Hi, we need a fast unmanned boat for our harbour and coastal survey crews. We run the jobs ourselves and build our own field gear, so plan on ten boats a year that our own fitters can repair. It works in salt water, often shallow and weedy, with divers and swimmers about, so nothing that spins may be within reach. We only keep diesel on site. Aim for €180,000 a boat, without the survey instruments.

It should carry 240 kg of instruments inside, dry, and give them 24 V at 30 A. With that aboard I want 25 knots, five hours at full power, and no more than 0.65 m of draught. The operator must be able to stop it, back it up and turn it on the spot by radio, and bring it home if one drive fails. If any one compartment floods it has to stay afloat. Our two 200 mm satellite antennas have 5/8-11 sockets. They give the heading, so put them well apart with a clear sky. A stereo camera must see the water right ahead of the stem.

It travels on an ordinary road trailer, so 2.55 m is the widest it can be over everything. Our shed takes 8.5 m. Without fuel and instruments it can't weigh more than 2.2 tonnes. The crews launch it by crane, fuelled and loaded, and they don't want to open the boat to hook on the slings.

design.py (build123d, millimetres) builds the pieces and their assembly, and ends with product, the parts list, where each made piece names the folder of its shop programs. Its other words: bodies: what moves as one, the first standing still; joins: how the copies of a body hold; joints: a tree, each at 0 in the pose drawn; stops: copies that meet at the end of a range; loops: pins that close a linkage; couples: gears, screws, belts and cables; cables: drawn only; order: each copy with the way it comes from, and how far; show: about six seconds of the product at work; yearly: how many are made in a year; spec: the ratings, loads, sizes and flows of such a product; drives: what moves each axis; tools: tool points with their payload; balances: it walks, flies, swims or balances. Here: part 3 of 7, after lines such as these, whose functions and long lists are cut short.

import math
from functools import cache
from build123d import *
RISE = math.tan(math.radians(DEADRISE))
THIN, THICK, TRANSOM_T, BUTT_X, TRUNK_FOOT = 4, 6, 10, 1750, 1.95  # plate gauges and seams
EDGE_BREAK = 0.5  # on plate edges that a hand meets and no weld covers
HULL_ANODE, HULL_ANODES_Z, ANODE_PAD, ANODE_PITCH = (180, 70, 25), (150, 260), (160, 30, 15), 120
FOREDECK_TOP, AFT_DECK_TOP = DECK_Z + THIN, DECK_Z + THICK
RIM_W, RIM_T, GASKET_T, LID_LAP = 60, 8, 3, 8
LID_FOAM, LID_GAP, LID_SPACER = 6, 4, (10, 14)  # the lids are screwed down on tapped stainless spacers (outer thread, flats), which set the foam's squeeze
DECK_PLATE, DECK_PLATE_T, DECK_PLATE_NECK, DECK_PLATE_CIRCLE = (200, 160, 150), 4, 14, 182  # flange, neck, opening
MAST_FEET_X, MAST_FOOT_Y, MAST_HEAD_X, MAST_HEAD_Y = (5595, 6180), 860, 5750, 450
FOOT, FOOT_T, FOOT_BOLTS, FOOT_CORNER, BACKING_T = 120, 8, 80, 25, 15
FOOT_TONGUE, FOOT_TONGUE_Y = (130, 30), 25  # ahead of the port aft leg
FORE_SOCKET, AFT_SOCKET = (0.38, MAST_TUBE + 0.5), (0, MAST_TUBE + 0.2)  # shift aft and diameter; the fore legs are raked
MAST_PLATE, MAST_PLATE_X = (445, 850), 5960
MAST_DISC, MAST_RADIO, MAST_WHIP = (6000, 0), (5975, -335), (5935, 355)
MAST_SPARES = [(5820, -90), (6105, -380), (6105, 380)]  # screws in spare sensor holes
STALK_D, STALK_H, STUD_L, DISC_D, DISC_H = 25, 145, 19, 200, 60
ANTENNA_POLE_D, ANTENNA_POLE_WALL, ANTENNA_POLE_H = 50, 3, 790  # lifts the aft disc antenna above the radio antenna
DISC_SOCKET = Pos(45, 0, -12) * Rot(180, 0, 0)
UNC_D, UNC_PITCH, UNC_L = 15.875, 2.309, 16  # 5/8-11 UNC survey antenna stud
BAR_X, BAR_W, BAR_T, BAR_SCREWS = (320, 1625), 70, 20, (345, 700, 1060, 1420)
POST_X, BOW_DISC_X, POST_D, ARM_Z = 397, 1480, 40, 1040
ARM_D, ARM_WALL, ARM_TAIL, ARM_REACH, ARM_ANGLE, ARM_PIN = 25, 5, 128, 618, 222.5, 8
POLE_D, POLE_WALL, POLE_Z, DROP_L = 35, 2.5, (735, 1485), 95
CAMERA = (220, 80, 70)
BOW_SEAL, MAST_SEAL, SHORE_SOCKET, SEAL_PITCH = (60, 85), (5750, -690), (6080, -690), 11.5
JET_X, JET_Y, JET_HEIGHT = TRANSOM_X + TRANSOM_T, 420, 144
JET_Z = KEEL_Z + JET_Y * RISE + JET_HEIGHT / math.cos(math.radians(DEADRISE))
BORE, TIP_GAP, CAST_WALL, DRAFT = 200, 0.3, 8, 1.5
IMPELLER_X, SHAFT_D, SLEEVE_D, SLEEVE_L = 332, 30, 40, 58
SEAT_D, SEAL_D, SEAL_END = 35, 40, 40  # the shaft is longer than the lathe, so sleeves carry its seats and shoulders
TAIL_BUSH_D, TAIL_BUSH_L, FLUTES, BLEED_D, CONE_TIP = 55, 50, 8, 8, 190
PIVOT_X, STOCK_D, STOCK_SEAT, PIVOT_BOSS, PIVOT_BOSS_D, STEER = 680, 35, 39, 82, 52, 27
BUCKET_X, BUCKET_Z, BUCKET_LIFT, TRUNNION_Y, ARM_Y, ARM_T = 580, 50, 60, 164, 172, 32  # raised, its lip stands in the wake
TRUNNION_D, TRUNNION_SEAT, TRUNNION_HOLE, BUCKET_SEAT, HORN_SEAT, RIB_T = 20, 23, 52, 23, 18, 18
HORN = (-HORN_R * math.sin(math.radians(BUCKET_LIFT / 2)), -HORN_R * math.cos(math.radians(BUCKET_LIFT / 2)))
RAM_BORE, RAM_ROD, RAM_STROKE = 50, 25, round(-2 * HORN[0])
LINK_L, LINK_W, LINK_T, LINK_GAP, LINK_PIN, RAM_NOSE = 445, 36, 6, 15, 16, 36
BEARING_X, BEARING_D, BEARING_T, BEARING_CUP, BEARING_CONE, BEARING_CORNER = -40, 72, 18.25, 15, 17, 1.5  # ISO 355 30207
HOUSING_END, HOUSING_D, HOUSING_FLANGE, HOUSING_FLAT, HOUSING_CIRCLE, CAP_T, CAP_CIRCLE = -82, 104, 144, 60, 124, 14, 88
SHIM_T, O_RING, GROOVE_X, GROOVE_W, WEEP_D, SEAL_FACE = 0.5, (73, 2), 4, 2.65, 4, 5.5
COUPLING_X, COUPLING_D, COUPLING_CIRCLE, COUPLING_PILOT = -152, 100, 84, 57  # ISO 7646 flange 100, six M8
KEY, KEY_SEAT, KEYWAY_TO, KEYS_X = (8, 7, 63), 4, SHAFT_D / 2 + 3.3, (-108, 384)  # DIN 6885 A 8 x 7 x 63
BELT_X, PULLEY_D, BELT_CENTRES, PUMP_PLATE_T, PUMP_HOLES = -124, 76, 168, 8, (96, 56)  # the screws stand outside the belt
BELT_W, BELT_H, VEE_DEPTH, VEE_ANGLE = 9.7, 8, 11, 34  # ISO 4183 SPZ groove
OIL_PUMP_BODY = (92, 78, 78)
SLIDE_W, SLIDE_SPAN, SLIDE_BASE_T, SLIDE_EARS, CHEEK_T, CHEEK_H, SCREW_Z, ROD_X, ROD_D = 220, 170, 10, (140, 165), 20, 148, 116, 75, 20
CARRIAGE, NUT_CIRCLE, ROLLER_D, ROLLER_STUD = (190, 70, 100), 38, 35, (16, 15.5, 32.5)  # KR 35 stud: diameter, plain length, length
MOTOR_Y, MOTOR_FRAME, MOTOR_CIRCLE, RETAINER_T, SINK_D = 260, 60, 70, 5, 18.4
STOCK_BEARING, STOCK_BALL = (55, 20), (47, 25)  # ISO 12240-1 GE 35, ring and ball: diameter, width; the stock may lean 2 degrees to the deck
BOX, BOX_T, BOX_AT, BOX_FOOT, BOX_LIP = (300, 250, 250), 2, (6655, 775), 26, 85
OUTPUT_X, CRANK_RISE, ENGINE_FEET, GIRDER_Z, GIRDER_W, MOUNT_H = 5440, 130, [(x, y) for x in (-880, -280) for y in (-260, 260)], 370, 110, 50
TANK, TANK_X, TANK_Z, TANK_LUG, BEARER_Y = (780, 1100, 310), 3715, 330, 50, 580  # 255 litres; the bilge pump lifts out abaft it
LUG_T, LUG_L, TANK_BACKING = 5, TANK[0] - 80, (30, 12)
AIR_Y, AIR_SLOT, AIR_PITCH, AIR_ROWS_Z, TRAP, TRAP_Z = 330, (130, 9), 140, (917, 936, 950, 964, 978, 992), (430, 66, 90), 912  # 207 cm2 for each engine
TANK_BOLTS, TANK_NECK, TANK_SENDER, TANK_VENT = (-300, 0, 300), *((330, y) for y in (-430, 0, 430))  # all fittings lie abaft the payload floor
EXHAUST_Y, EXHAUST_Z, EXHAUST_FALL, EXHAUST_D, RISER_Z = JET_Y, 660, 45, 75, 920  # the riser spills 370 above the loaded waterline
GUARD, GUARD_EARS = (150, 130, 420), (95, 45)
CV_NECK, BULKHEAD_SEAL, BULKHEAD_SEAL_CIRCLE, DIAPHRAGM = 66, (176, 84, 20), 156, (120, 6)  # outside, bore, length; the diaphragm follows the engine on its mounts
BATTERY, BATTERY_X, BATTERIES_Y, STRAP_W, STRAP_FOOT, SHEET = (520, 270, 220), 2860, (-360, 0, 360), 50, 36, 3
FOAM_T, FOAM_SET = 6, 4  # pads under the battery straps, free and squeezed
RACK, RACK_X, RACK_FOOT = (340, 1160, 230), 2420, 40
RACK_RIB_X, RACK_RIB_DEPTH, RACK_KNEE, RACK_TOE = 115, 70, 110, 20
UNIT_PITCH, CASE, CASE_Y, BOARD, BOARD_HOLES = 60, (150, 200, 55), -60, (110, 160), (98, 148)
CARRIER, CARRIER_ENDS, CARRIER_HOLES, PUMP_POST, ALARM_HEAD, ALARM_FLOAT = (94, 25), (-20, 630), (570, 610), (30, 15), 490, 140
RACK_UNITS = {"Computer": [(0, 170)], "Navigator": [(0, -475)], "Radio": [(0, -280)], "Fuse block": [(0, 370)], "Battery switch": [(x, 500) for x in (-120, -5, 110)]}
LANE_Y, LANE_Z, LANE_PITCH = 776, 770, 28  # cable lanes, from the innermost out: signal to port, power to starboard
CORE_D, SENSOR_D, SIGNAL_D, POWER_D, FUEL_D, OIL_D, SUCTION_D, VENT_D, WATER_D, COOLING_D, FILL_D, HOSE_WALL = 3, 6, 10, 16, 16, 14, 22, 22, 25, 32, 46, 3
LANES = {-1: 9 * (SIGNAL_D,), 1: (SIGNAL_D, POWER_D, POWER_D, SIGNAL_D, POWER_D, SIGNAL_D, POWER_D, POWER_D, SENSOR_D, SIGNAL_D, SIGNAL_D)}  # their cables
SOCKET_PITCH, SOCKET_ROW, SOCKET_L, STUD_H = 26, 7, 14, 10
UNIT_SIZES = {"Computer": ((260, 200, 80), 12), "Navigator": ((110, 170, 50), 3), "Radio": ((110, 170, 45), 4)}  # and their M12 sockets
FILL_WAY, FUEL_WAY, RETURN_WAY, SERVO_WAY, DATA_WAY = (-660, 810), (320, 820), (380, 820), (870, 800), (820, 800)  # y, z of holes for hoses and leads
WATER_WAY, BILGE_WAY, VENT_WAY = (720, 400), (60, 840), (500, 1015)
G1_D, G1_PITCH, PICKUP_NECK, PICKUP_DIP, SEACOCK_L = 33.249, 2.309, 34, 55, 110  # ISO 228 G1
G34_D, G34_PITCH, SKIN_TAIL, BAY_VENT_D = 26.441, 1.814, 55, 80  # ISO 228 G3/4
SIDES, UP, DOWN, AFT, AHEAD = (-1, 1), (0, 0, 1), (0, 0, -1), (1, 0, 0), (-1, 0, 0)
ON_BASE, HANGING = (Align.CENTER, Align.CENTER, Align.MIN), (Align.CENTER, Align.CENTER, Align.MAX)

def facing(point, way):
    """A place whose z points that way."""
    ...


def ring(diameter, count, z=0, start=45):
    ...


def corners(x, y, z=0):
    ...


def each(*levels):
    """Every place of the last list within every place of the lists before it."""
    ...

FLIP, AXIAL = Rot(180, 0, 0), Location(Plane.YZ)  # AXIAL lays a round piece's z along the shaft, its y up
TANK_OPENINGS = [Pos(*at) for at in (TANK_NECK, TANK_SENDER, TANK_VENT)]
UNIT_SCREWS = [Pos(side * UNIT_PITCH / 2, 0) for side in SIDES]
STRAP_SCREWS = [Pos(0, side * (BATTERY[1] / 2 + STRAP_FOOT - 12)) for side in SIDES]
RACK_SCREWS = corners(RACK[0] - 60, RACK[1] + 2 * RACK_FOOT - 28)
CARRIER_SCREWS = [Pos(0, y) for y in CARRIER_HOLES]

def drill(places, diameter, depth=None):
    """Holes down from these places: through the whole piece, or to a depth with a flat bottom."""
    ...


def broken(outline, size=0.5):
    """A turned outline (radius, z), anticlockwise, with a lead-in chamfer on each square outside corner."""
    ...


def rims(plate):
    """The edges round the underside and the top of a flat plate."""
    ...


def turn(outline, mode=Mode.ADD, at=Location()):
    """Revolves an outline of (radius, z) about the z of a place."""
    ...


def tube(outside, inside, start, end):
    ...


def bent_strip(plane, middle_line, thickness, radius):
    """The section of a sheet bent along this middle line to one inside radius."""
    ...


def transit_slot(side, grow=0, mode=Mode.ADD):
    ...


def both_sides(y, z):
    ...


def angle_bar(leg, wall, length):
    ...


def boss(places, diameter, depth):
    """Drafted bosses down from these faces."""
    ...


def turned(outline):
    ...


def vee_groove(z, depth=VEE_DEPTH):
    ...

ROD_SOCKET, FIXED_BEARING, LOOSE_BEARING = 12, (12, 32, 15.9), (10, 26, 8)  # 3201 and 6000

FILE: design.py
def foot_plate(legs, thickness, bolt, *sockets):
    with BuildPart() as plate:
        with BuildSketch():
            RectangleRounded(legs[-1].position.X - legs[0].position.X + FOOT, FOOT, FOOT_CORNER)
        extrude(amount=thickness)
        drill(each(legs, corners(FOOT_BOLTS, FOOT_BOLTS)), bolt)
        for leg, (shift, diameter) in zip(legs, sockets):
            drill([leg * Pos(shift, 0)], diameter)
    return plate.part


BOTH_LEGS = both_sides((MAST_FEET_X[1] - MAST_FEET_X[0]) / 2, 0)


def make_fore_mast_foot():
    return foot_plate([Pos()], FOOT_T, 11, FORE_SOCKET)


def make_mast_foot():
    reach, width = FOOT_TONGUE
    with BuildPart() as foot:
        add(foot_plate([Pos()], FOOT_T, 11, AFT_SOCKET))
        with BuildSketch():
            with Locations((-reach, FOOT_TONGUE_Y)):
                RectangleRounded(reach - (FOOT + FOOT_BOLTS) / 4, width, width / 4, align=(Align.MIN, Align.CENTER))
        extrude(amount=FOOT_T)
    return foot.part


def make_mast_sole():
    return foot_plate(BOTH_LEGS, FOOT_T, 11, FORE_SOCKET, AFT_SOCKET)


def make_mast_backing():
    return foot_plate(BOTH_LEGS, BACKING_T, 10)


def make_mast_plate():
    with BuildPart() as plate:
        with BuildSketch():
            RectangleRounded(*MAST_PLATE, 10)
        extrude(amount=THICK)
        chamfer(rims(plate), EDGE_BREAK)
        drill([Pos(x - MAST_PLATE_X, y) for x, y in (MAST_DISC, MAST_WHIP)], 13)
        drill([Pos(MAST_DISC[0] + DISC_SOCKET.position.X - MAST_PLATE_X, MAST_DISC[1])], 20)  # for the lead of the disc antenna
        drill(each(Pos(MAST_RADIO[0] - MAST_PLATE_X, MAST_RADIO[1]), UNIT_SCREWS), 6.6)
        drill([Pos(x - MAST_PLATE_X, y) for x, y in MAST_SPARES], 6)
    return plate.part


def stud_foot(radius):
    """The outline of an M12 stud with its relief, up to a shoulder on z = 0."""
    return [(0, -STUD_L), (4.8, -STUD_L), (6, 1.2 - STUD_L), (6, -3), (4.7, -3), (4.7, 0), (radius - 0.5, 0), (radius, 0.5)]


STALK = stud_foot(STALK_D / 2) + [(STALK_D / 2, STALK_H - 0.5), (STALK_D / 2 - 0.5, STALK_H), (6.3, STALK_H), (6.3, STALK_H + 4), (UNC_D / 2, STALK_H + 4),
                                  (UNC_D / 2, STALK_H + UNC_L - 1.6), (UNC_D / 2 - 1.6, STALK_H + UNC_L), (0, STALK_H + UNC_L)]


def make_antenna_stalk():
    return turned(STALK)


def make_antenna_pole():
    """Stands on the mast plate at the origin, with a plug in each end."""
    return turned(tube(ANTENNA_POLE_D, ANTENNA_POLE_D - 2 * ANTENNA_POLE_WALL, 10, ANTENNA_POLE_H - 10))


def make_antenna_plug():
    outside, inside = ANTENNA_POLE_D / 2, ANTENNA_POLE_D / 2 - ANTENNA_POLE_WALL - 0.2
    with BuildPart() as plug:
        turn(broken([(0, -20), (inside, -20), (inside, 0), (outside, 0), (outside, 10), (0, 10)]))
        drill([Pos()], 12)
    return plug.part


# ---------------------------------------------------------------- bow gear

BAR_TOP = FOREDECK_TOP + BAR_T
POST_H = ARM_Z - BAR_TOP + 25
POST_SPIGOT, POST_PIN = 30, Pos(0, 0, -BAR_T / 2) * Rot(0, 0, -ARM_ANGLE) * Rot(90, 0, 0)  # pinned athwart the centre bar
POST = broken([(0, 1 - BAR_T), (POST_SPIGOT / 2 - 0.05, 1 - BAR_T), (POST_SPIGOT / 2 - 0.05, 0), (POST_D / 2, 0), (POST_D / 2, POST_H), (0, POST_H)], 1)
POLE_BORE, ARM_ENDS = POLE_D - 2 * POLE_WALL, (-ARM_TAIL, ARM_REACH + POLE_D / 2 + 2)
PLUG = broken([(0, -20), (POLE_BORE / 2 - 0.2, -20), (POLE_BORE / 2 - 0.2, 0), (POLE_D / 2, 0), (POLE_D / 2, 10), (0, 10)])


def make_centre_bar():
    with BuildPart() as bar:
        with Locations((BAR_X[0], 0)):
            Box(BAR_X[1] - BAR_X[0], BAR_W, BAR_T, align=(Align.MIN, Align.CENTER, Align.CENTER))
        drill([Pos(x, 0) for x in BAR_SCREWS], 9)
        drill([Pos(BOW_DISC_X, 0)], 12)
        drill([Pos(POST_X, 0)], POST_SPIGOT)
        drill([Pos(POST_X, 0) * Rot(90, 0, 0)], ARM_PIN)
    return bar.part


def make_bow_post():
    with BuildPart() as post:
        turn(POST)
        drill([POST_PIN], ARM_PIN)
        drill([Pos(0, 0, ARM_Z - BAR_TOP) * AXIAL], ARM_D + 0.25)
        drill([Pos(0, 0, POST_H)], 10, 25)  # set screw onto the arm
        drill([facing((0, 0, ARM_Z - BAR_TOP), (0, 1, 0))], ARM_PIN)
    return post.part


def make_bow_arm():
    with BuildPart() as arm:
        turn(tube(ARM_D, ARM_D - 2 * ARM_WALL, *ARM_ENDS))
        drill([AXIAL], ARM_PIN)
    return arm.part


def make_bow_pole():
    with BuildPart() as pole:
        turn(tube(POLE_D, POLE_BORE, POLE_Z[0] - ARM_Z + 10, POLE_Z[1] - ARM_Z - 10))
        drill([AXIAL], ARM_D + 0.25)
    return pole.part


def make_pole_plug():
    with BuildPart() as plug:
        turn(PLUG)
        drill([Pos()], 12)
    return plug.part


# ---------------------------------------------------------------- tank, trays and rack

def channel(width, height, thickness, foot=0):
    """The middle line of a U that stands on z = 0, or with feet, of a hat; width and height are inside sizes."""
    half, low = (width + thickness) / 2, thickness / 2
    if foot:
        return [(-width / 2 - foot, low), (-half, low), (-half, height + low), (half, height + low), (half, low), (width / 2 + foot, low)]
    return [(-half, height + thickness), (-half, low), (half, low), (half, height + thickness)]


def make_tank_shell():
    with BuildPart() as shell:
        extrude(bent_strip(Plane.XZ, channel(TANK[0], TANK[2], THIN), THIN, 6), amount=TANK[1] / 2, both=True)
    return shell.part


def make_tank_end():
    with BuildPart() as plate:
        with BuildSketch() as face:
            Rectangle(TANK[0], TANK[2], align=(Align.CENTER, Align.MIN))
            fillet(face.vertices().group_by(Axis.Y)[0], 6.3)
        extrude(amount=THIN)
    return plate.part


def make_tank_baffle():
    with BuildPart() as plate:
        add(make_tank_end())
        drill(each(Pos(0, TANK[2] / 2), corners(TANK[0], TANK[2]) + both_sides(160, 0)), 120)
    return plate.part


def make_tank_top():
    with BuildPart() as plate:
        with BuildSketch():
            RectangleRounded(TANK[0] + 2 * THIN + 12, TANK[1] + 12, 6)
        extrude(amount=THICK)
        drill(each(TANK_OPENINGS, ring(76, 4)), 6)
        drill(TANK_OPENINGS, 40)
    return plate.part


def make_flange_gasket():
    with BuildPart() as gasket:
        turn(tube(92, 40, 0, GASKET_T))
        drill(ring(76, 4), 6.2)
    return gasket.part


def make_tank_lug():
    with BuildPart() as lug:
        add(angle_bar(TANK_LUG, LUG_T, LUG_L))
        drill([Pos(x, BEARER_Y - TANK[1] / 2) for x in TANK_BOLTS], 9)
    return lug.part


def make_shaft_guard():
    with BuildPart() as guard:
        extrude(bent_strip(Plane.YZ, channel(*GUARD[:2], BOX_T), BOX_T, 4), amount=GUARD[2] / 2, both=True)
    return guard.part


def make_guard_flange():
    width, depth, _ = GUARD
    with BuildPart() as flange:
        with BuildSketch():
            with Locations((0, width / 2 - depth)):
                RectangleRounded(2 * GUARD_EARS[0] + 30, depth + 20, 8, align=(Align.CENTER, Align.MIN))
            RectangleRounded(width - 8, width - 8, 6, mode=Mode.SUBTRACT)
        extrude(amount=RIM_T)
        drill(both_sides(*GUARD_EARS), 6)
    return flange.part


def make_air_trap():
    """Stands inside the air slots: air passes over it, and spray runs out by the lowest row."""
    with BuildPart() as trap:
        extrude(bent_strip(Plane.XZ, channel(*TRAP[:2], SHEET), SHEET, 4), amount=TRAP[2] / 2, both=True)
    return trap.part


def make_trap_floor():
    with BuildPart() as plate:
        Box(TRAP[1] + 3 * SHEET, TRAP[0] + 6 * SHEET, SHEET, align=(Align.MAX, Align.CENTER, Align.MIN))
    return plate.part


def make_battery_tray():
    with BuildPart() as tray:
        extrude(bent_strip(Plane.XZ, channel(BATTERY[0] + 1, 40, SHEET), SHEET, 4), amount=BATTERIES_Y[-1] + BATTERY[1] / 2 + STRAP_FOOT, both=True)
        drill(each([Pos(0, y) for y in BATTERIES_Y], STRAP_SCREWS), 6.6)
    return tray.part


def make_battery_strap():
    with BuildPart() as strap:
        extrude(bent_strip(Plane.YZ, channel(BATTERY[1] + 1, BATTERY[2] + FOAM_SET, SHEET, STRAP_FOOT), SHEET, 4), amount=STRAP_W / 2, both=True)
        drill(STRAP_SCREWS, 6.6)
    return strap.part


def make_strap_pad():
    with BuildPart() as pad:
        Box(STRAP_W, BATTERY[1] - 20, FOAM_T, align=ON_BASE)
    return pad.part


def make_rack():
    with BuildPart() as rack:
        extrude(bent_strip(Plane.YZ, channel(RACK[1], RACK[2], SHEET, RACK_FOOT), SHEET, 4), amount=RACK[0] / 2, both=True)
        drill(RACK_SCREWS, 6.6)
        drill(each([Pos(x, y, RACK[2]) for spots in RACK_UNITS.values() for x, y in spots] + [Pos(0, CASE_Y, RACK[2])], UNIT_SCREWS), 6.6)
    return rack.part


def make_rack_rib():
    """An arch, welded under the rack's top and down its legs; the middle of its top edge is at the origin."""
    half, foot, relief = RACK[1] / 2, RACK_TOE - RACK[2], 2 * SHEET
    side = [(half - RACK_KNEE, -RACK_RIB_DEPTH), (half - RACK_TOE, foot), (half, foot), (half, -relief), (half - relief, 0)]
    with BuildPart() as rib:
        with BuildSketch() as arch:
            Polygon(*side, *[(-x, y) for x, y in side[::-1]], align=None)
            fillet(arch.vertices().group_by(Axis.Y)[1], RACK_RIB_DEPTH)
        extrude(amount=SHEET)
    return rib.part


def make_pump_post():
    """Welded upright on its bulkhead; the screw heads behind the carrier pass on either side of it."""
    with BuildPart() as post:
        with Locations((0, sum(CARRIER_ENDS) / 2)):
            Box(PUMP_POST[0], CARRIER_ENDS[1] - CARRIER_ENDS[0], PUMP_POST[1], align=ON_BASE)
        drill(CARRIER_SCREWS, 6)
    return post.part


def make_pump_carrier():
    with BuildPart() as carrier:
        extrude(bent_strip(Plane.XZ.offset(-CARRIER_ENDS[1]), channel(*CARRIER, SHEET), SHEET, 4), amount=CARRIER_ENDS[1] - CARRIER_ENDS[0], dir=(0, -1, 0))
        drill(CARRIER_SCREWS + each([Pos(), Pos(0, ALARM_HEAD)], UNIT_SCREWS), 6.6)
    return carrier.part


def make_control_board():
    """Stop chain, watchdog, CAN node and the drivers of the four bucket valves."""
    with BuildPart() as board:
        Box(*BOARD, 1.6, align=ON_BASE)
        drill(corners(*BOARD_HOLES), 3.2)
    return board.part


# ---------------------------------------------------------------- bought: fasteners, bearings and seals

CAP_HEADS = {3: (5.5, 2.5), 4: (7, 3), 5: (8.5, 4), 6: (10, 5), 8: (13, 6), 10: (16, 8), 12: (18, 10)}  # ISO 4762: head, key
HEX_FLATS, NUT_HEIGHTS = {6: 10, 8: 13, 10: 16, 12: 18}, {6: 5.2, 8: 6.8, 12: 10.8}


def hexagon(flats, start, end, mode=Mode.ADD):
    with BuildSketch(Plane.XY.offset(start)) as six:
        RegularPolygon(flats / 2, 6, major_radius=False)
    extrude(six.sketch, amount=end - start, mode=mode)


def shank(d, length):
    return [(0, -length), (d / 2 - 0.6, -length), (d / 2, 0.6 - length)]


def disc(diameter, start, end):
    return tube(diameter, 0, start, end)


def block(size, at=(0, 0, 0), corner=0, mode=Mode.ADD):
    """A box that stands on a point, with rounded upright corners."""
    with BuildSketch(Plane(origin=at)) as plan:
        RectangleRounded(*size[:2], corner) if corner else Rectangle(*size[:2])
    extrude(plan.sketch, amount=size[2], mode=mode)


@cache
def make_cap_screw(d, length):
    head, key = CAP_HEADS[d]
    with BuildPart() as screw:
        turn(shank(d, length) + [(d / 2, 0), (head / 2, 0), (head / 2, 0.9 * d), (0.45 * head, d), (0, d)])
        hexagon(key, 0.45 * d, d, Mode.SUBTRACT)
    return screw.part


@cache
def make_button_screw(length):
    with BuildPart() as screw:
        turn(shank(6, length) + [(3, 0), (5.25, 0), (5.25, 0.5), (4.75, 1.3), (2.2, 3.3), (0, 3.3)])
        hexagon(4, 1.2, 3.3, Mode.SUBTRACT)
    return screw.part


def make_cheek_screw():
    with BuildPart() as screw:
        turn(shank(8, 25) + [(4, -4.96), (8.96, 0), (0, 0)])
        hexagon(5, -3.5, 0, Mode.SUBTRACT)
    return screw.part


def make_set_screw(d):
    with BuildPart() as screw:
        turn(shank(d, 12) + [(d / 2, 0), (0, 0)])
        hexagon(d / 2, -d / 2, 0, Mode.SUBTRACT)
    return screw.part


def make_shoulder_screw(shoulder, length, d, thread):
    with BuildPart() as screw:
        turn(shank(d, length + thread) + [(d / 2, -length), (shoulder / 2 - 0.025, -length), (shoulder / 2 - 0.025, 0), (0.75 * shoulder, 0), (0.75 * shoulder, round(0.7 * shoulder)), (0, round(0.7 * shoulder))])
        hexagon(shoulder / 2, 4, d, Mode.SUBTRACT)
    return screw.part


def make_plain_nut(d, flats, height):
    with BuildPart() as nut:
        hexagon(flats, 0, height)
        drill([Pos()], d)
    return nut.part


@cache
def make_lock_nut(d):
    flats, height = HEX_FLATS[d], NUT_HEIGHTS[d]
    with BuildPart() as nut:
        hexagon(flats, 0, height)
        turn([(0, height), (0.47 * flats, height), (0.4 * flats, height + 0.3 * d), (0, height + 0.3 * d)])
        drill([Pos()], d)
    return nut.part


def make_lid_spacer():
    """Locked in the rim for good, so that the hatch screw wears no aluminium thread."""
    d, flats = LID_SPACER
    with BuildPart() as bush:
        turn(shank(d, RIM_T) + [(d / 2, 0), (0, 0)])
        hexagon(flats, 0, LID_GAP)
        drill([Pos()], 6)
    return bush.part


def make_ring(outside, inside, length):
    return turned(tube(outside, inside, 0, length))


def make_o_ring():
    with BuildPart() as seal:
        Torus(sum(O_RING) / 2, O_RING[1] / 2)
    return seal.part


def make_flanged_bush(bore, outside, length, flange, flange_t):
    """Its flange lies on z = 0, its sleeve below."""
    return turned([(bore / 2, flange_t - length), (outside / 2, flange_t - length), (outside / 2, 0), (flange / 2, 0), (flange / 2, flange_t), (bore / 2, flange_t)])


def make_cross_pin(d, length):
    return turned(broken(disc(d, -length / 2, length / 2)))


def make_key():
    with BuildPart() as key:
        with BuildSketch(Plane.YZ):
            SlotOverall(KEY[2], KEY[0], rotation=90)
        extrude(amount=KEY[1])
    return key.part


ROLLERS, TAPER_ROLLER_D, RACE_ANGLE, ROLLER_LEAN, RACE_APEX, ROLLER_FROM_APEX = 17, 8.7, 13.856, 11.931, -117.359, 129.395  # 30207


def make_bearing_cup():
    slope = math.tan(math.radians(RACE_ANGLE))
    with BuildPart() as cup:
        Cylinder(BEARING_D / 2, BEARING_CUP, align=ON_BASE)
        fillet(cup.edges().filter_by(GeomType.CIRCLE).sort_by(Axis.Z)[0], BEARING_CORNER)
        Cone(0.04 - RACE_APEX * slope, 0.04 + (BEARING_CUP - RACE_APEX) * slope, BEARING_CUP, align=ON_BASE, mode=Mode.SUBTRACT)
    return cup.part

def make_bearing_cone():
    taper, length = math.radians(RACE_ANGLE - ROLLER_LEAN), 0.68 * BEARING_CONE
    front, low, high = (BEARING_T - share * BEARING_CONE for share in (1, 0.87, 0.19))  # the raceway lies between two ribs
    r_low, r_high = ((z - RACE_APEX) * math.tan(math.radians(ROLLER_LEAN) - taper) + 0.05 for z in (low, high))
    cage, flare = (SEAT_D + BEARING_D) / 4 + 0.2 * TAPER_ROLLER_D, 0.41 * BEARING_CONE * math.tan(math.radians(ROLLER_LEAN))
    thin, rib = 0.12 * TAPER_ROLLER_D, 0.35 * TAPER_ROLLER_D
    with BuildPart() as cone:
        with Locations((0, 0, (low + high) / 2)):
            Cone(cage - flare, cage + flare, 0.82 * BEARING_CONE)
            Cone(cage - flare - thin, cage + flare - thin, 0.82 * BEARING_CONE, mode=Mode.SUBTRACT)
        with Locations(*each(ring(0, ROLLERS, RACE_APEX, 0), Rot(0, ROLLER_LEAN, 0), Pos(0, 0, ROLLER_FROM_APEX))):
            Cone((ROLLER_FROM_APEX - length / 2) * math.tan(taper), (ROLLER_FROM_APEX + length / 2) * math.tan(taper), length)
        turn([(SEAT_D / 2, front), (r_low + thin, front), (r_low + thin, low), (r_low, low), (r_high, high), (r_high + rib, high), (r_high + rib, BEARING_T), (SEAT_D / 2, BEARING_T)])
        fillet(cone.edges().filter_by(GeomType.CIRCLE).group_by(Axis.Z)[-1].sort_by(SortBy.RADIUS)[0], BEARING_CORNER)
    return cone.part


def make_shaft_seal(shaft, outside, width):
    """DIN 3760 A: its air side on z = 0."""
    case = [(0.93, 0), (1, 0.1), (1, 0.9), (0.93, 1), (0.76, 1), (0.72, 0.95), (0.72, 0.28)]
    lip = [(0.3, 0.28), (0.25, 0.42), (0.3, 0.56), (0.3, 0.76), (0.36, 0.8), (0.36, 0.88), (0.3, 0.95), (0.23, 0.95), (0, 0.72), (0.205, 0.28), (0.22, 0)]
    with BuildPart() as seal:
        with BuildSketch(Plane.XZ):
            Polygon(*[((shaft + a * (outside - shaft)) / 2, b * width) for a, b in case], *[(shaft / 2 + a * width, b * width) for a, b in lip], align=None)
            with Locations((shaft / 2 + 0.34 * width, 0.66 * width)):
                Circle(0.07 * width)  # garter spring
        revolve(axis=Axis.Z)
    return seal.part


def make_ball_bearing_ring(bearing, inner):
    bore, outside, width = bearing
    parting = bore + 0.32 * (outside - bore)
    return make_ring(parting, bore, width) if inner else turned(broken(tube(outside, parting + 0.1, 0, width), 0.3))


def make_tail_bush():
    with BuildPart() as bush:
        turn(tube(TAIL_BUSH_D - 0.06, SLEEVE_D, 0, TAIL_BUSH_L))
        drill(ring(SLEEVE_D, FLUTES, start=20), 4)
    return bush.part


def make_grease_fitting(ball):
    with BuildPart() as fitting:
        turn(shank(6, 6) + [(3, 0), (3, 5), (2.2, 6.5), (ball / 2, 8), (2.2, 10.5), (0, 10.5)])
        hexagon(7, 0, 3)
    return fitting.part


def make_hull_anode():
    with BuildPart() as anode:
        with BuildSketch():
            RectangleRounded(*HULL_ANODE[:2], 15)
        extrude(amount=HULL_ANODE[2], taper=4)
        with Locations(*each(both_sides(ANODE_PITCH / 2, 0), Pos(0, 0, HULL_ANODE[2]))):
            CounterBoreHole(4.5, 10, HULL_ANODE[2] / 2)
    return anode.part


def make_anode():
    return turned([(3.3, 0), (19, 0), (17, 10), (3.3, 10)])


# ---------------------------------------------------------------- bought: engines and drives

STARTER_POSTS = [Pos(x, 190, 160) for x in (-490, -460, -430, -400)]
EXHAUST_SPIGOT = Pos(-90, 0, EXHAUST_Z - JET_Z) * AXIAL


def make_engine():
    """Four cylinders with bell housing and a 1:1 drop gearbox; the output flange's face is at the origin."""
    crank = Pos(0, 0, CRANK_RISE) * AXIAL
    with BuildPart() as engine:
        block((190, 190, 300), (-135, 0, -75), 30)  # gearbox
        turn([(0, -340), (180, -340), (180, -290), (120, -220), (0, -220)], at=crank)  # bell housing
        block((600, 190, 150), (-650, 0, -85), 40)  # sump
        block((640, 290, 330), (-650, 0, 60), 20)  # crankcase
        block((610, 230, 110), (-650, 0, 385), 20)  # head
        block((570, 190, 80), (-650, 0, 490), 50)  # rocker cover
        turn(broken(disc(140, -830, -390), 15), at=Pos(0, 160, 430) * AXIAL)  # heat exchanger
        turn(broken(disc(100, -830, -430), 15), at=Pos(0, -150, 450) * AXIAL)  # intake manifold
        turn(broken(disc(130, -1020, -880), 10), at=Pos(0, -165, 290) * AXIAL)  # alternator
        turn(broken(disc(90, -560, -330), 8), at=Pos(0, 165, 100) * AXIAL)  # starter
        turn(broken(disc(150, -400, -290), 20), at=Pos(0, 0, 400) * AXIAL)  # turbocharger
        with BuildLine(Plane.XZ) as riser:  # water-jacketed; the cooling water is injected past its crest, and runs down to the transom
            FilletPolyline((-345, 400), (-345, RISER_Z - JET_Z), (-215, RISER_Z - JET_Z), (-215, EXHAUST_Z - JET_Z), (-130, EXHAUST_Z - JET_Z), radius=60)
        with BuildSketch(Plane(origin=(-345, 0, 400))):
            Circle(45)
        sweep(path=riser.wire())
        turn(disc(EXHAUST_D, -45, 0), at=EXHAUST_SPIGOT)
        turn(broken(disc(130, 470, 590), 10), at=Pos(-400, -150))  # air filter
        turn([(0, -1020), (80, -1020), (80, -990), (30, -990), (30, -960), (0, -960)], at=crank)  # front pulley
        block((200, 40, 130), (-640, -160, 190), 8)  # engine controller
        block((120, 40, 30), (-445, 190, 120), 6)  # starter solenoid
        boss(STARTER_POSTS, POWER_D, STUD_H)
        for x, y in ENGINE_FEET:
            block((80, 220, 15), (x, y - math.copysign(70, y), GIRDER_Z + MOUNT_H - JET_Z), 20)
        drill([Pos(x, y, CRANK_RISE + 5) for x, y in ENGINE_FEET], 13.5, 30)
        drill([AXIAL], 45.1, 80)
    return engine.part


def make_output_flange():
    with BuildPart() as flange:
        turn([(0, -79.5), (22.5, -79.5), (22.5, -16), (COUPLING_D / 2, -16), (COUPLING_D / 2, 0), (COUPLING_PILOT / 2, 0), (COUPLING_PILOT / 2, -4), (0, -4)])
        drill(ring(COUPLING_CIRCLE, 6, start=30), 8, 16)
    return flange.part


def make_cv_shaft():
    half = (JET_X + COUPLING_X - OUTPUT_X) / 2
    end = [(20, half - 130), (CV_NECK / 2, half - 95), (CV_NECK / 2, half - 12), (COUPLING_D / 2, half - 12), (COUPLING_D / 2, half), (COUPLING_PILOT / 2 - 0.02, half),
           (COUPLING_PILOT / 2 - 0.02, half + 2), (23, half + 2), (23, half - 16), (0, half - 16)]
    with BuildPart() as shaft:
        turn([(r, -z) for r, z in end[::-1]] + end)
        drill(ring(COUPLING_CIRCLE, 6, half, 30) + ring(COUPLING_CIRCLE, 6, 12 - half, 30), 8.4, 12)
    return shaft.part


DIAPHRAGM_SEAT = [(BULKHEAD_SEAL[2] + side * DIAPHRAGM[1]) / 2 for side in SIDES]


def make_bulkhead_seal():
    """Half of the housing, bedded on the bulkhead at z = 0."""
    outside, bore, length = BULKHEAD_SEAL
    with BuildPart() as housing:
        turn(broken(tube(outside, bore, 0, length), 1))
        turn(disc(DIAPHRAGM[0], *DIAPHRAGM_SEAT), Mode.SUBTRACT)
        drill(each(FLIP, ring(BULKHEAD_SEAL_CIRCLE, 4)), 6, 14)
        split(bisect_by=Plane.YZ)
    return housing.part


def make_seal_diaphragm():
    with BuildPart() as diaphragm:
        turn(tube(DIAPHRAGM[0], CV_NECK, *DIAPHRAGM_SEAT))
        split(bisect_by=Plane.YZ)
    return diaphragm.part


def make_engine_mount():
    with BuildPart() as mount:
        turn(shank(12, 37) + [(6, 0), (37.5, 0), (37.5, MOUNT_H), (0, MOUNT_H)])
        drill([Pos(0, 0, MOUNT_H)], 12, 17)
    return mount.part


def make_silencer():
    with BuildPart() as silencer:
        turn([(34, -35), (EXHAUST_D / 2, -35), (EXHAUST_D / 2, 0), (80, 0), (80, 300), (EXHAUST_D / 2, 340), (EXHAUST_D / 2, 390), (34, 390), (34, 338), (75, 297), (75, 16), (34, 16)])
        drill(each(FLIP, ring(120, 4)), 6, 13)
    return silencer.part


RAM_PIN_X, RAM_END = BUCKET_X - HORN[0] - LINK_L, -RAM_STROKE - 58  # with the bucket up


def make_ram_barrel():
    wall, floor = RAM_BORE / 2 + 6, -RAM_STROKE - 46
    with BuildPart() as barrel:
        turn([(0, RAM_END), (wall, RAM_END), (wall, -TRANSOM_T), (RAM_NOSE / 2, -TRANSOM_T), (RAM_NOSE / 2, 20), (RAM_ROD / 2 + 0.05, 20), (RAM_ROD / 2 + 0.05, -25), (RAM_BORE / 2, -25), (RAM_BORE / 2, floor), (0, floor)])
        block((34, 26, 190), (0, 40, -210))  # load-holding valve, ports and stroke sensor
    return barrel.part


def make_ram_rod():
    with BuildPart() as rod:
        turn([(0, -45.5), (RAM_BORE / 2 - 0.05, -45.5), (RAM_BORE / 2 - 0.05, -25.5), (RAM_ROD / 2, -25.5), (RAM_ROD / 2, RAM_PIN_X - 32), (17.5, RAM_PIN_X - 32), (17.5, RAM_PIN_X + 19), (0, RAM_PIN_X + 19)])
        for side in SIDES:  # eye
            block((20, 40, 44), (side * (LINK_GAP / 2 + 9.5), 0, RAM_PIN_X - 22), mode=Mode.SUBTRACT)
        drill([Pos(0, 0, RAM_PIN_X) * AXIAL], HORN_SEAT)
    return rod.part


PUMP_FACE = HOUSING_END - CAP_T
PUMP_SCREWS = each(Pos(0, BELT_CENTRES), corners(*PUMP_HOLES))
OIL_PORTS = [facing((side * 20, OIL_PUMP_BODY[1] / 2 + SOCKET_L, 36), (0, 1, 0)) for side in SIDES]  # suction, pressure


def make_pump_plate():
    with BuildPart() as plate:
        with BuildSketch():
            with Locations((0, BELT_CENTRES / 2 + 3)):
                RectangleRounded(PUMP_HOLES[0] + 28, BELT_CENTRES + HOUSING_D + 6, 26)
            with Locations(*PUMP_SCREWS):  # slots to tension the belt
                SlotOverall(19, 9, rotation=90, mode=Mode.SUBTRACT)
            with Locations((0, BELT_CENTRES + 40)):
                SlotOverall(110, 20, rotation=90, mode=Mode.SUBTRACT)
        extrude(amount=PUMP_PLATE_T)
        drill([Pos()], 58)
        drill(ring(CAP_CIRCLE, 4), 9)
    return plate.part


def make_oil_pump():
    with BuildPart() as pump:
        block(OIL_PUMP_BODY, corner=12)
        block((PUMP_HOLES[0] + 20, OIL_PUMP_BODY[1], 18), corner=10)
        for port, hose in zip(OIL_PORTS, (SUCTION_D, OIL_D)):
            turn(disc(hose - 2 * HOSE_WALL, -SOCKET_L, 0), at=port)
        drill([FLIP], 14.1, 40)
        drill(each(FLIP, corners(*PUMP_HOLES)), 8, 16)
    return pump.part


def make_pump_pulley():
    z = BELT_X - PUMP_FACE
    return turned([(0, z - 9), (PULLEY_D / 2, z - 9), *vee_groove(z), (PULLEY_D / 2, z + 9), (7, z + 9), (7, 39.5), (0, 39.5)])


def make_v_belt():
    with BuildPart() as belt:
        with BuildSketch(Plane.XZ) as wedge:
            Polygon(*vee_groove(0, BELT_H)[::-1], align=None)
        extrude(amount=-BELT_CENTRES)
        revolve(wedge.sketch, Axis((0, 0, 0), DOWN), 180)
        add(Pos(0, BELT_CENTRES) * Rot(0, 0, 180) * belt.part)
    return belt.part


SCREW_SHOULDER = SLIDE_SPAN + CHEEK_T - FIXED_BEARING[2]


def make_ball_screw():
    return turned([(0, -SLIDE_SPAN - 11), (5, -SLIDE_SPAN - 11), (5, -SLIDE_SPAN - 1), (8, -SLIDE_SPAN - 1), (8, SCREW_SHOULDER), (6, SCREW_SHOULDER), (6, SCREW_SHOULDER + 32),
                   (5, SCREW_SHOULDER + 32), (5, SCREW_SHOULDER + 48), (0, SCREW_SHOULDER + 48)])


def make_ball_nut():
    with BuildPart() as nut:
        turn([(8.05, -40), (13.98, -40), (13.98, 0), (24, 0), (24, 10), (8.05, 10)])
        Box(60, 40, 100, mode=Mode.INTERSECT)
        drill(ring(NUT_CIRCLE, 4), 5.5)
    return nut.part


def make_servo_coupling():
    return turned(broken([(5, 0), (16, 0), (16, 36), (7, 36), (7, 16), (5, 16)]))


SERVO_SOCKET = facing((0, MOTOR_FRAME / 2 + 33 + SOCKET_L, DATA_WAY[0] - JET_Y - MOTOR_Y), (0, 1, 0))  # M12, CAN


def make_servo():
    with BuildPart() as servo:
        block((MOTOR_FRAME, MOTOR_FRAME, 175), corner=4)
        for place in ring(MOTOR_CIRCLE + 12, 4, 8):
            block((20, 20, 170), place.position, mode=Mode.SUBTRACT)
        block((34, 34, 120), (0, MOTOR_FRAME / 2 + 16, 50), 3)  # drive
        turn(disc(16, -SOCKET_L, 0), at=SERVO_SOCKET)
        drill(ring(MOTOR_CIRCLE, 4), 5.5)
        drill([FLIP], 14.1, 100)
    return servo.part


def make_servo_rotor():
    return turned(broken(disc(14, -30, 99.5)))


def make_cam_follower():
    d, _, length = ROLLER_STUD
    with BuildPart() as follower:
        turn(shank(d, length) + [(d / 2, 0), (13.8, 0), (13.8, 0.8), (ROLLER_D / 2, 0.8), (ROLLER_D / 2, 18.8), (13.8, 18.8), (13.8, 19.5), (0, 19.5)])
        hexagon(8, 12, 19.5, Mode.SUBTRACT)
    return follower.part


def make_stock_ball():
    with BuildPart() as ball:
        Sphere(STOCK_BALL[0] / 2)
        Cylinder(STOCK_BALL[0], STOCK_BALL[1], mode=Mode.INTERSECT)
        drill([Pos()], STOCK_D)
    return ball.part


def make_stock_bearing():
    with BuildPart() as race:
        Cylinder(STOCK_BEARING[0] / 2, STOCK_BEARING[1])
        Sphere(STOCK_BALL[0] / 2 + 0.03, mode=Mode.SUBTRACT)
    return race.part


# ---------------------------------------------------------------- bought: outfit. Units stand on z = 0, with two M6 holes in their backs

def sockets(size, count):
    """A row on the aft face, and what it has no room for on the forward one."""
    rows = ((0, min(count, SOCKET_ROW)), (180, count - SOCKET_ROW))
    return [Rot(0, 0, end) * Pos(size[0] / 2 + SOCKET_L, (k - (n - 1) / 2) * SOCKET_PITCH, size[2] / 2) * AXIAL for end, n in rows for k in range(n)]


def boxed_unit(size, plugs=0, ribs=0):
    with BuildPart() as unit:
        block(size, corner=10)
        for k in range(ribs):
            block((size[0] - 30, 4, 10), (0, (k - (ribs - 1) / 2) * (size[1] - 30) / ribs, size[2]))
        for socket in sockets(size, plugs):  # keyed M12
            turn(disc(16, -SOCKET_L, 0), at=socket)
        drill(each(FLIP, UNIT_SCREWS), 6, 12)
    return unit.part


def canister_unit(diameter, height, head):
    with BuildPart() as unit:
        block((UNIT_PITCH + 24, 40, 30), corner=6)
        upright = facing((0, 0, diameter / 2 + 16), (0, 1, 0))
        turn(broken(disc(diameter, -height / 2, height / 2), diameter / 10), at=upright)
        turn(broken(disc(head, 0, height / 2 + 30), 3), at=upright)
        drill(each(FLIP, UNIT_SCREWS), 6, 12)
    return unit.part


BILGE_TAIL, BILGE_LEAD = facing((58, 95, 75), (0, 1, 0)), facing((0, 75, 54), (0, 1, 0))
ALARM_BOX = (84, 60, 70)
ALARM_FEED, ALARM_PUMP = (facing((x, way * (ALARM_BOX[1] / 2 + SOCKET_L), BILGE_LEAD.position.Z), (0, way, 0)) for x, way in ((-28, 1), (0, -1)))


def make_bilge_pump():
    foot = (BILGE_TAIL * Pos(0, 0, -95)).position
    with BuildPart() as pump:
        add(canister_unit(76, 90, 50))
        turn(disc(22, 0, 50), at=facing(foot, Vector(0, 0, 54) - foot))
        turn([(0, -108), (13, -108), (13, -78), (17, -74), (17, -40), (WATER_D / 2 - HOSE_WALL, -35), (WATER_D / 2 - HOSE_WALL, 0), (7.5, 0), (7.5, -35), (0, -35)], at=BILGE_TAIL)  # non-return valve and hose tail
    return pump.part


def make_high_water_switch():
    """A float on a stem under a sealed head, where the pump's potted lead and the lead from the standby box plug in"""
    stem, drop = facing((0, 0, 25), (0, -1, 0)), ALARM_HEAD - ALARM_FLOAT
    with BuildPart() as switch:
        add(boxed_unit(ALARM_BOX))
        turn(disc(10, 0, drop + 25), at=stem)
        turn(broken(disc(30, drop - 15, drop + 15), 3), at=stem)
        for place in (ALARM_FEED, ALARM_PUMP):
            turn(disc(16, -SOCKET_L, 0), at=place)
    return switch.part


def make_fuel_filter():
    return canister_unit(80, 170, 60)


def make_extinguisher():
    return canister_unit(130, 340, 40)


def make_strainer():
    return canister_unit(100, 160, 80)


def make_blower():
    with BuildPart() as blower:
        block((170, 110, 70), (0, 15, 0), 10)  # water trap over the air slots
        for y, height in ((-24, 16), (36, 46)):
            block((150, height, 30), (0, y, 0), mode=Mode.SUBTRACT)
        block((156, 96, 46), (0, 15, 20), mode=Mode.SUBTRACT)
        turn(disc(90, 70, 200), at=Pos(0, 10))
        drill([Pos(0, 10, 200)], 82, 140)
        drill(each(FLIP, UNIT_SCREWS), 6, 12)
    return blower.part


def make_valve_block():
    with BuildPart() as valve:
        add(boxed_unit((130, 150, 80)))
        turn(broken(disc(40, -95, 95), 3), at=Pos(0, 90, 45) * AXIAL)  # solenoids
    return valve.part


def make_computer():
    return boxed_unit(*UNIT_SIZES["Computer"], ribs=9)


def make_navigator():
    return boxed_unit(*UNIT_SIZES["Navigator"])


def make_radio():
    return boxed_unit(*UNIT_SIZES["Radio"], ribs=7)


FUSE_STUDS = [Pos(x, y, 50 + STUD_H) for y in (-28, 28) for x in range(-100, 101, 40)] + [Pos(120, -12, 50 + STUD_H), facing((130 + STUD_H, 30, 25), AFT)]
FUSE_SOCKET = facing((-130 - SOCKET_L, 0, 25), AHEAD)  # M12, CAN
STANDBY = (260, 200, 50)
STANDBY_FEEDS = [facing((x, -STANDBY[1] / 2 - STUD_H, 25), (0, -1, 0)) for x in (95, -110, -70, 30)]  # the three batteries, minus
STANDBY_LOADS = [facing((-STANDBY[0] / 2 - STUD_H, (k - 3) * SOCKET_PITCH, 25), AHEAD) for k in range(7)]  # the four bilge pumps, shore socket, fan, key switch
STANDBY_SOCKET = Pos(-100, 80, STANDBY[2] + SOCKET_L)  # M12, CAN
SWITCH_STUDS = [Pos(x, y, 50 + STUD_H) for x, y in ((-31, 31), (31, 31), (31, -31))]  # battery, load, second load
BATTERY_POSTS = [Pos(BATTERY[0] / 2 - 40, side * 70, BATTERY[2] + 18) for side in SIDES]  # plus, minus


def make_fuse_block():
    with BuildPart() as fuses:
        add(boxed_unit((260, 110, 50)))
        boss(FUSE_STUDS, POWER_D, STUD_H)
        turn(disc(16, -SOCKET_L, 0), at=FUSE_SOCKET)
    return fuses.part


def make_standby_box():
    with BuildPart() as box:
        add(boxed_unit(STANDBY))
        boss(STANDBY_FEEDS + STANDBY_LOADS, POWER_D, STUD_H)
        turn(disc(16, -SOCKET_L, 0), at=STANDBY_SOCKET)
    return box.part


def make_battery_switch():
    with BuildPart() as switch:
        add(boxed_unit((84, 84, 50)))
        turn(broken(disc(56, 40, 70), 3))  # latching solenoid
        boss(SWITCH_STUDS, POWER_D, STUD_H)
    return switch.part


def make_battery():
    with BuildPart() as battery:
        block(BATTERY, corner=12)
        fillet(battery.edges().filter_by(Plane.XY), 5)
        boss(BATTERY_POSTS, 18, 18)
    return battery.part


FUSE_H, STANDBY_TAP = 30, facing((-17 - STUD_H, 0, 9), AHEAD)


def make_post_fuse():
    with BuildPart() as holder:
        block((34, 34, FUSE_H + 5), (0, 0, -15), 4)
        boss([Pos(0, 0, FUSE_H)], POWER_D, STUD_H)
        boss([STANDBY_TAP], POWER_D, STUD_H)
        Cone(9 + 18 * math.tan(math.radians(DRAFT)), 9, 18, align=HANGING, mode=Mode.SUBTRACT)
    return holder.part


CASE_SCREWS = corners(CASE[0] - 14, CASE[1] - 14, CASE[2])
CASE_GLANDS = [facing((side * CASE[0] / 2, y, 40), (side, 0, 0)) for side in SIDES for y in (-60, -20, 20, 60)]
BOARD_Z, PLUG_H = 16, 12
# Headers on the board: x, y of the first pole, turn, poles
PLUGS = {"J1": (43, 54, 90, 2), "J2": (28, 72, 0, 2), "J3": (-33, 72, 0, 2), "J4": (44, -52, 90, 2), "J5": (-40, -69, 0, 8), "J6": (5, -69, 0, 8), "J7": (-43, 58, 90, 2)}


def make_control_case():
    with BuildPart() as case:
        block(CASE, corner=7)
        block((CASE[0] - 6, CASE[1] - 6, CASE[2]), (0, 0, 3), 4, Mode.SUBTRACT)
        for place in CASE_SCREWS:
            block((13, 13, -CASE[2]), place.position, 6)
        boss(corners(*BOARD_HOLES, BOARD_Z), 6, BOARD_Z - 1)
        boss(each(Pos(0, 0, 12), UNIT_SCREWS), 14, 10)
        drill(CASE_SCREWS, 4, 14)
        drill(corners(*BOARD_HOLES, BOARD_Z), 3, 9)
        drill(each(FLIP, UNIT_SCREWS), 6, 10.5)
        drill(CASE_GLANDS, 20.5, 3)
    return case.part


def make_control_lid():
    with BuildPart() as lid:
        block((*CASE[:2], 4), corner=7)
        drill(CASE_SCREWS, 4.5)
    return lid.part


def make_gland(d, bore):
    with BuildPart() as gland:
        turn([(0, -14), (d / 2, -14), (d / 2, 0), (d / 2 + 1, 0), (d / 2 + 1, d - 3), (d / 2 - 2, d + 2), (0, d + 2)])
        hexagon(d + 5, 0, 5)
        hexagon(d + 4, 10, d - 4)
        drill([Pos()], bore)
    return gland.part


def skin_fitting(neck, flange, height, bore=0, tail=22):
    """A flange outside the plating, and a threaded neck through it."""
    return turned([(bore / 2, -tail), (neck / 2, -tail), (neck / 2, 0), (flange / 2, 0), (flange / 2, height / 2), (flange / 2 - height / 2, height), (bore / 2, height)])


def make_deck_plate_ring():
    flange, neck, opening = DECK_PLATE
    with BuildPart() as frame_ring:
        turn(tube(flange, opening, 0, DECK_PLATE_T))
        chamfer(frame_ring.edges().filter_by(GeomType.CIRCLE).group_by(Axis.Z)[-1].sort_by(SortBy.RADIUS)[-1], DECK_PLATE_T / 2)
        turn(tube(neck, opening, -DECK_PLATE_NECK, 0))
        drill(ring(DECK_PLATE_CIRCLE, 4), 6.6)
    return frame_ring.part


def make_deck_plate():
    with BuildPart() as lid:
        turn(broken(disc(DECK_PLATE[2], -DECK_PLATE_NECK, DECK_PLATE_T)))
        drill(each(Pos(0, 0, DECK_PLATE_T), both_sides(22, 0)), 30, 12)  # finger grips
    return lid.part


def make_filler():
    with BuildPart() as filler:
        add(skin_fitting(60, 112, 12))
        turn(broken(disc(84, 10, 22), 3))
        turn(disc(38, -60, -20))  # 38 mm hose tail
    return filler.part


def tailed_fitting(hose):
    tail = hose - 2 * HOSE_WALL
    with BuildPart() as fitting:
        add(skin_fitting(G34_D, 48, 6, tail - 4))
        turn(tube(tail, tail - 4, -SKIN_TAIL, -20))
    return fitting.part


def make_hose_port():
    return tailed_fitting(WATER_D)


def make_breather():
    with BuildPart() as breather:
        add(tailed_fitting(VENT_D))
        turn([(16, 5), (19, 5), (19, 18), (15, 22), (0, 22), (0, 19), (16, 17)])  # hood over the flame screen, open below
        block((20, 12, 9), (0, -17, 7), mode=Mode.SUBTRACT)
    return breather.part


BAY_FAN_L = 50


def bay_vent(tail):
    with BuildPart() as vent:
        add(skin_fitting(BAY_VENT_D, 112, 4, BAY_VENT_D - 8, tail))
        turn([(47, 3), (50, 3), (46, 26), (0, 30), (0, 27), (43, 23)])  # hood, open below; a float shuts it under water
        block((120, 50, 18), (0, -25, 4), mode=Mode.SUBTRACT)
    return vent.part


def make_bay_vent():
    return bay_vent(22)


def make_bay_fan():
    with BuildPart() as fan:
        add(bay_vent(BAY_FAN_L))
        turn(disc(28, -BAY_FAN_L, -25))  # motor, on a strut
        block((BAY_VENT_D - 4, 5, 5), (0, 0, 1 - BAY_FAN_L))
    return fan.part


def make_key_switch():
    with BuildPart() as switch:
        add(skin_fitting(22, 30, 10, tail=40))
        block((2, 9, 8), (0, 0, 2), mode=Mode.SUBTRACT)
    return switch.part


def make_water_pickup():
    """Cooling water scoop on the transom, between intake and outer strake, its whole mouth below the bottom"""
    drop, bore = WATER_WAY[1] - WATER_WAY[0] * RISE + PICKUP_DIP, COOLING_D - 7
    with BuildPart() as pickup:
        add(skin_fitting(G1_D, 60, 8, bore, PICKUP_NECK))
        with BuildLine(Plane.YZ) as elbow:
            FilletPolyline((0, 0), (0, 44), (-drop, 44), radius=32)
        with BuildSketch():
            Circle(COOLING_D / 2)
            Circle(bore / 2, mode=Mode.SUBTRACT)
        sweep(path=elbow.wire())
        split(bisect_by=Plane((0, COOLING_D - drop, 44), z_dir=(0, 1, 1)))
    return pickup.part


def make_seacock():
    with BuildPart() as cock:
        hexagon(40, 0, 74)
        turn(broken(disc(48, 18, 56), 3))
        turn(disc(COOLING_D - 5, 0, SEACOCK_L))
        turn(disc(16, 0, 57), at=facing((0, 0, 37), (0, 1, 0)))
        block((20, 4, 125), (0, 55, 27))
        drill([Pos()], COOLING_D - 10)
        drill([FLIP], G1_D, 16)
    return cock.part


def make_exhaust_flap():
    return turned([(EXHAUST_D / 2, -22), (EXHAUST_D / 2 + 4, -22), (EXHAUST_D / 2 + 4, 4), (0, 4), (0, 0), (EXHAUST_D / 2, 0)])


def make_shore_socket():
    return skin_fitting(40, 60, 20)


def make_bow_seal():
    with BuildPart() as seal:
        add(skin_fitting(40, 84, 28))
        drill([Pos(0, -SEAL_PITCH)], SIGNAL_D + 0.5)
        drill([Pos(), Pos(0, SEAL_PITCH)], SENSOR_D + 0.5)
    return seal.part


def make_mast_seal():
    with BuildPart() as seal:
        turn(disc(40, -22, 0))
        block((110, 54, 20), corner=14)
        drill([Pos(x, 0) for x in (-SEAL_PITCH, 0, SEAL_PITCH)], SIGNAL_D + 0.5)
    return seal.part


def make_grommet(cable):
    return turned([(cable / 2, -10), (cable / 2 + 5, -10), (cable / 2 + 5, 0), (cable / 2 + 10, 0), (cable / 2 + 8, 4), (cable / 2, 4)])


def make_tube_cap():
    return turned([(0, -10), (ARM_D / 2 - ARM_WALL + 0.02, -10), (ARM_D / 2 - ARM_WALL + 0.02, 0), (ARM_D / 2, 0), (ARM_D / 2 - 1, 3), (0, 3)])


def make_transit(side, unused=()):
    """Pierced only for the lanes that have a cable at its bulkhead"""
    with BuildPart() as transit:
        for grow, start, depth in ((0, 0, 20), (16, -8, 8)):
            with BuildSketch(Plane.XY.offset(start)) as outline:
                transit_slot(side, grow)
            extrude(outline.sketch, amount=depth)
        for k, cable in enumerate(LANES[side]):
            if k not in unused:
                drill([Pos(side * (k - len(LANES[side]) // 2) * LANE_PITCH, 0)], cable)
    return transit.part


def tank_fitting(outline):
    with BuildPart() as fitting:
        turn(outline)
        drill(ring(76, 4), 6.6)
    return fitting.part


NECK_BEND, NECK_END = Vector(0, 0, 45), Vector(0, -75, 65)
FUEL_PORTS = [Location(Plane((0, side * 26, 22), (-side, 0, 0), (0, side, 0))) for side in SIDES]  # M14 x 1.5
FUEL_VALVE_L, FUEL_COIL = 50, facing((0, 50, 28), (0, 1, 0))


def make_tank_neck():
    with BuildPart() as neck:
        with BuildLine() as elbow:
            FilletPolyline((0, 0, 0), NECK_BEND, NECK_END, radius=35)
        with BuildSketch():
            Circle(19)
            Circle(16, mode=Mode.SUBTRACT)
        sweep(path=elbow.wire())
        add(tank_fitting(tube(92, 34, 0, 6)))
    return neck.part


def make_tank_vent():
    return tank_fitting([(6, 0), (46, 0), (46, 6), (VENT_D / 2 - HOSE_WALL, 6), (VENT_D / 2 - HOSE_WALL, 45), (6, 45)])


def make_tank_sender():
    with BuildPart() as sender:
        add(tank_fitting([(0, 10 - TANK[2]), (14, 10 - TANK[2]), (14, 0), (46, 0), (46, 6), (26, 6), (26, 36), (0, 36)]))
        boss(FUEL_PORTS, 22, 8)
        drill(FUEL_PORTS, 14, 12)
    return sender.part


def make_fuel_valve():
    with BuildPart() as valve:
        turn(shank(14, 10) + [(7, 0), (5, 0), (5, FUEL_VALVE_L), (0, FUEL_VALVE_L)])
        hexagon(24, 0, 36)
        turn([(0, -45), (6, -45), (6, -36), (15, -36), (15, 0), (0, 0)], at=FUEL_COIL)
    return valve.part


def make_stop_box():
    with BuildPart() as box:
        block((76, 130, 30), corner=24)
        turn(disc(22, -24, 0))
        drill([Pos(0, 0, 30)], 16, 12)
    return box.part


def make_stop_button():
    return turned([(0, -12), (8, -12), (8, 5), (15, 5), (15, 11), (9, 15), (0, 16)])


def make_disc_antenna():
    with BuildPart() as antenna:
        with BuildSketch(Plane.XZ):
            with BuildLine():
                under = Polyline((0, DISC_H), (0, 0), (24, 0), (DISC_D / 2 - 8, 18), (DISC_D / 2, 20), (DISC_D / 2, 26))
                Spline(under @ 1, (0.35 * DISC_D, DISC_H - 10), under @ 0, tangents=[(0, 1), (-1, 0)])
            make_face()
        revolve(axis=Axis.Z)
        turn(disc(14, -25, 0), at=DISC_SOCKET)  # TNC socket
        drill([FLIP], UNC_D, UNC_L + 3)
    return antenna.part


def make_radio_base():
    with BuildPart() as base:
        turn([(0, 0), (55, 0), (55, 14), (40, 18), (40, 45), (64, 55), (64, 100), (60, 100), (60, 108), (64, 108), (64, 150), (38, 170), (38, 180), (0, 180)])
        drill(each(FLIP, UNIT_SCREWS), 6, 12)
    return base.part


def make_radome():
    return turned([(0, 0), (32, 0), (32, 700), (35, 700), (35, 728), (26, 738), (0, 740)])


def make_whip():
    return turned(shank(12, 24) + [(6, 0), (28, 0), (28, 6), (8, 70), (8, 455), (18, 458), (18, 476), (10, 482), (0, 482)])


def make_puck():
    return turned(shank(12, 16) + [(6, 0), (20, 0), (34, 14), (34, 36), (22, 50), (0, 52)])


def make_camera_stem():
    return turned(shank(10, DROP_L + 12) + [(5, -DROP_L), (9, -DROP_L), (9, -12), (15, -8), (15, 0), (6, 0), (6, 15.4), (5.4, 16), (0, 16)])


def make_ball_head():
    with BuildPart() as head:
        turn([(10.05, -80), (14, -80), (22, -70), (22, -10), (16, 0), (0, 0), (0, -40), (15.05, -40), (15.05, -62), (10.05, -62)])
        turn([(0, 18), (7, 18), (7, 32), (16, 34), (16, 50), (0, 50)], at=Pos(0, 0, -45) * AXIAL)  # clamp knob
        drill([Pos()], 10, 15)
    return head.part


def make_ball_stud():
    """Of the ball's three turns only the pan is drawn"""
    return turned([(0, -132), (3, -132), (3, -124), (26, -124), (26, -114), (10, -108), (10, -62), (15, -62), (15, -40.1), (0, -40.1)])


def make_camera():
    with BuildPart() as camera:
        block(CAMERA, (0, 0, -CAMERA[2]), 12)
        drill([Pos()], 6, 10)
        drill(LENSES, 44, 6)
    return camera.part
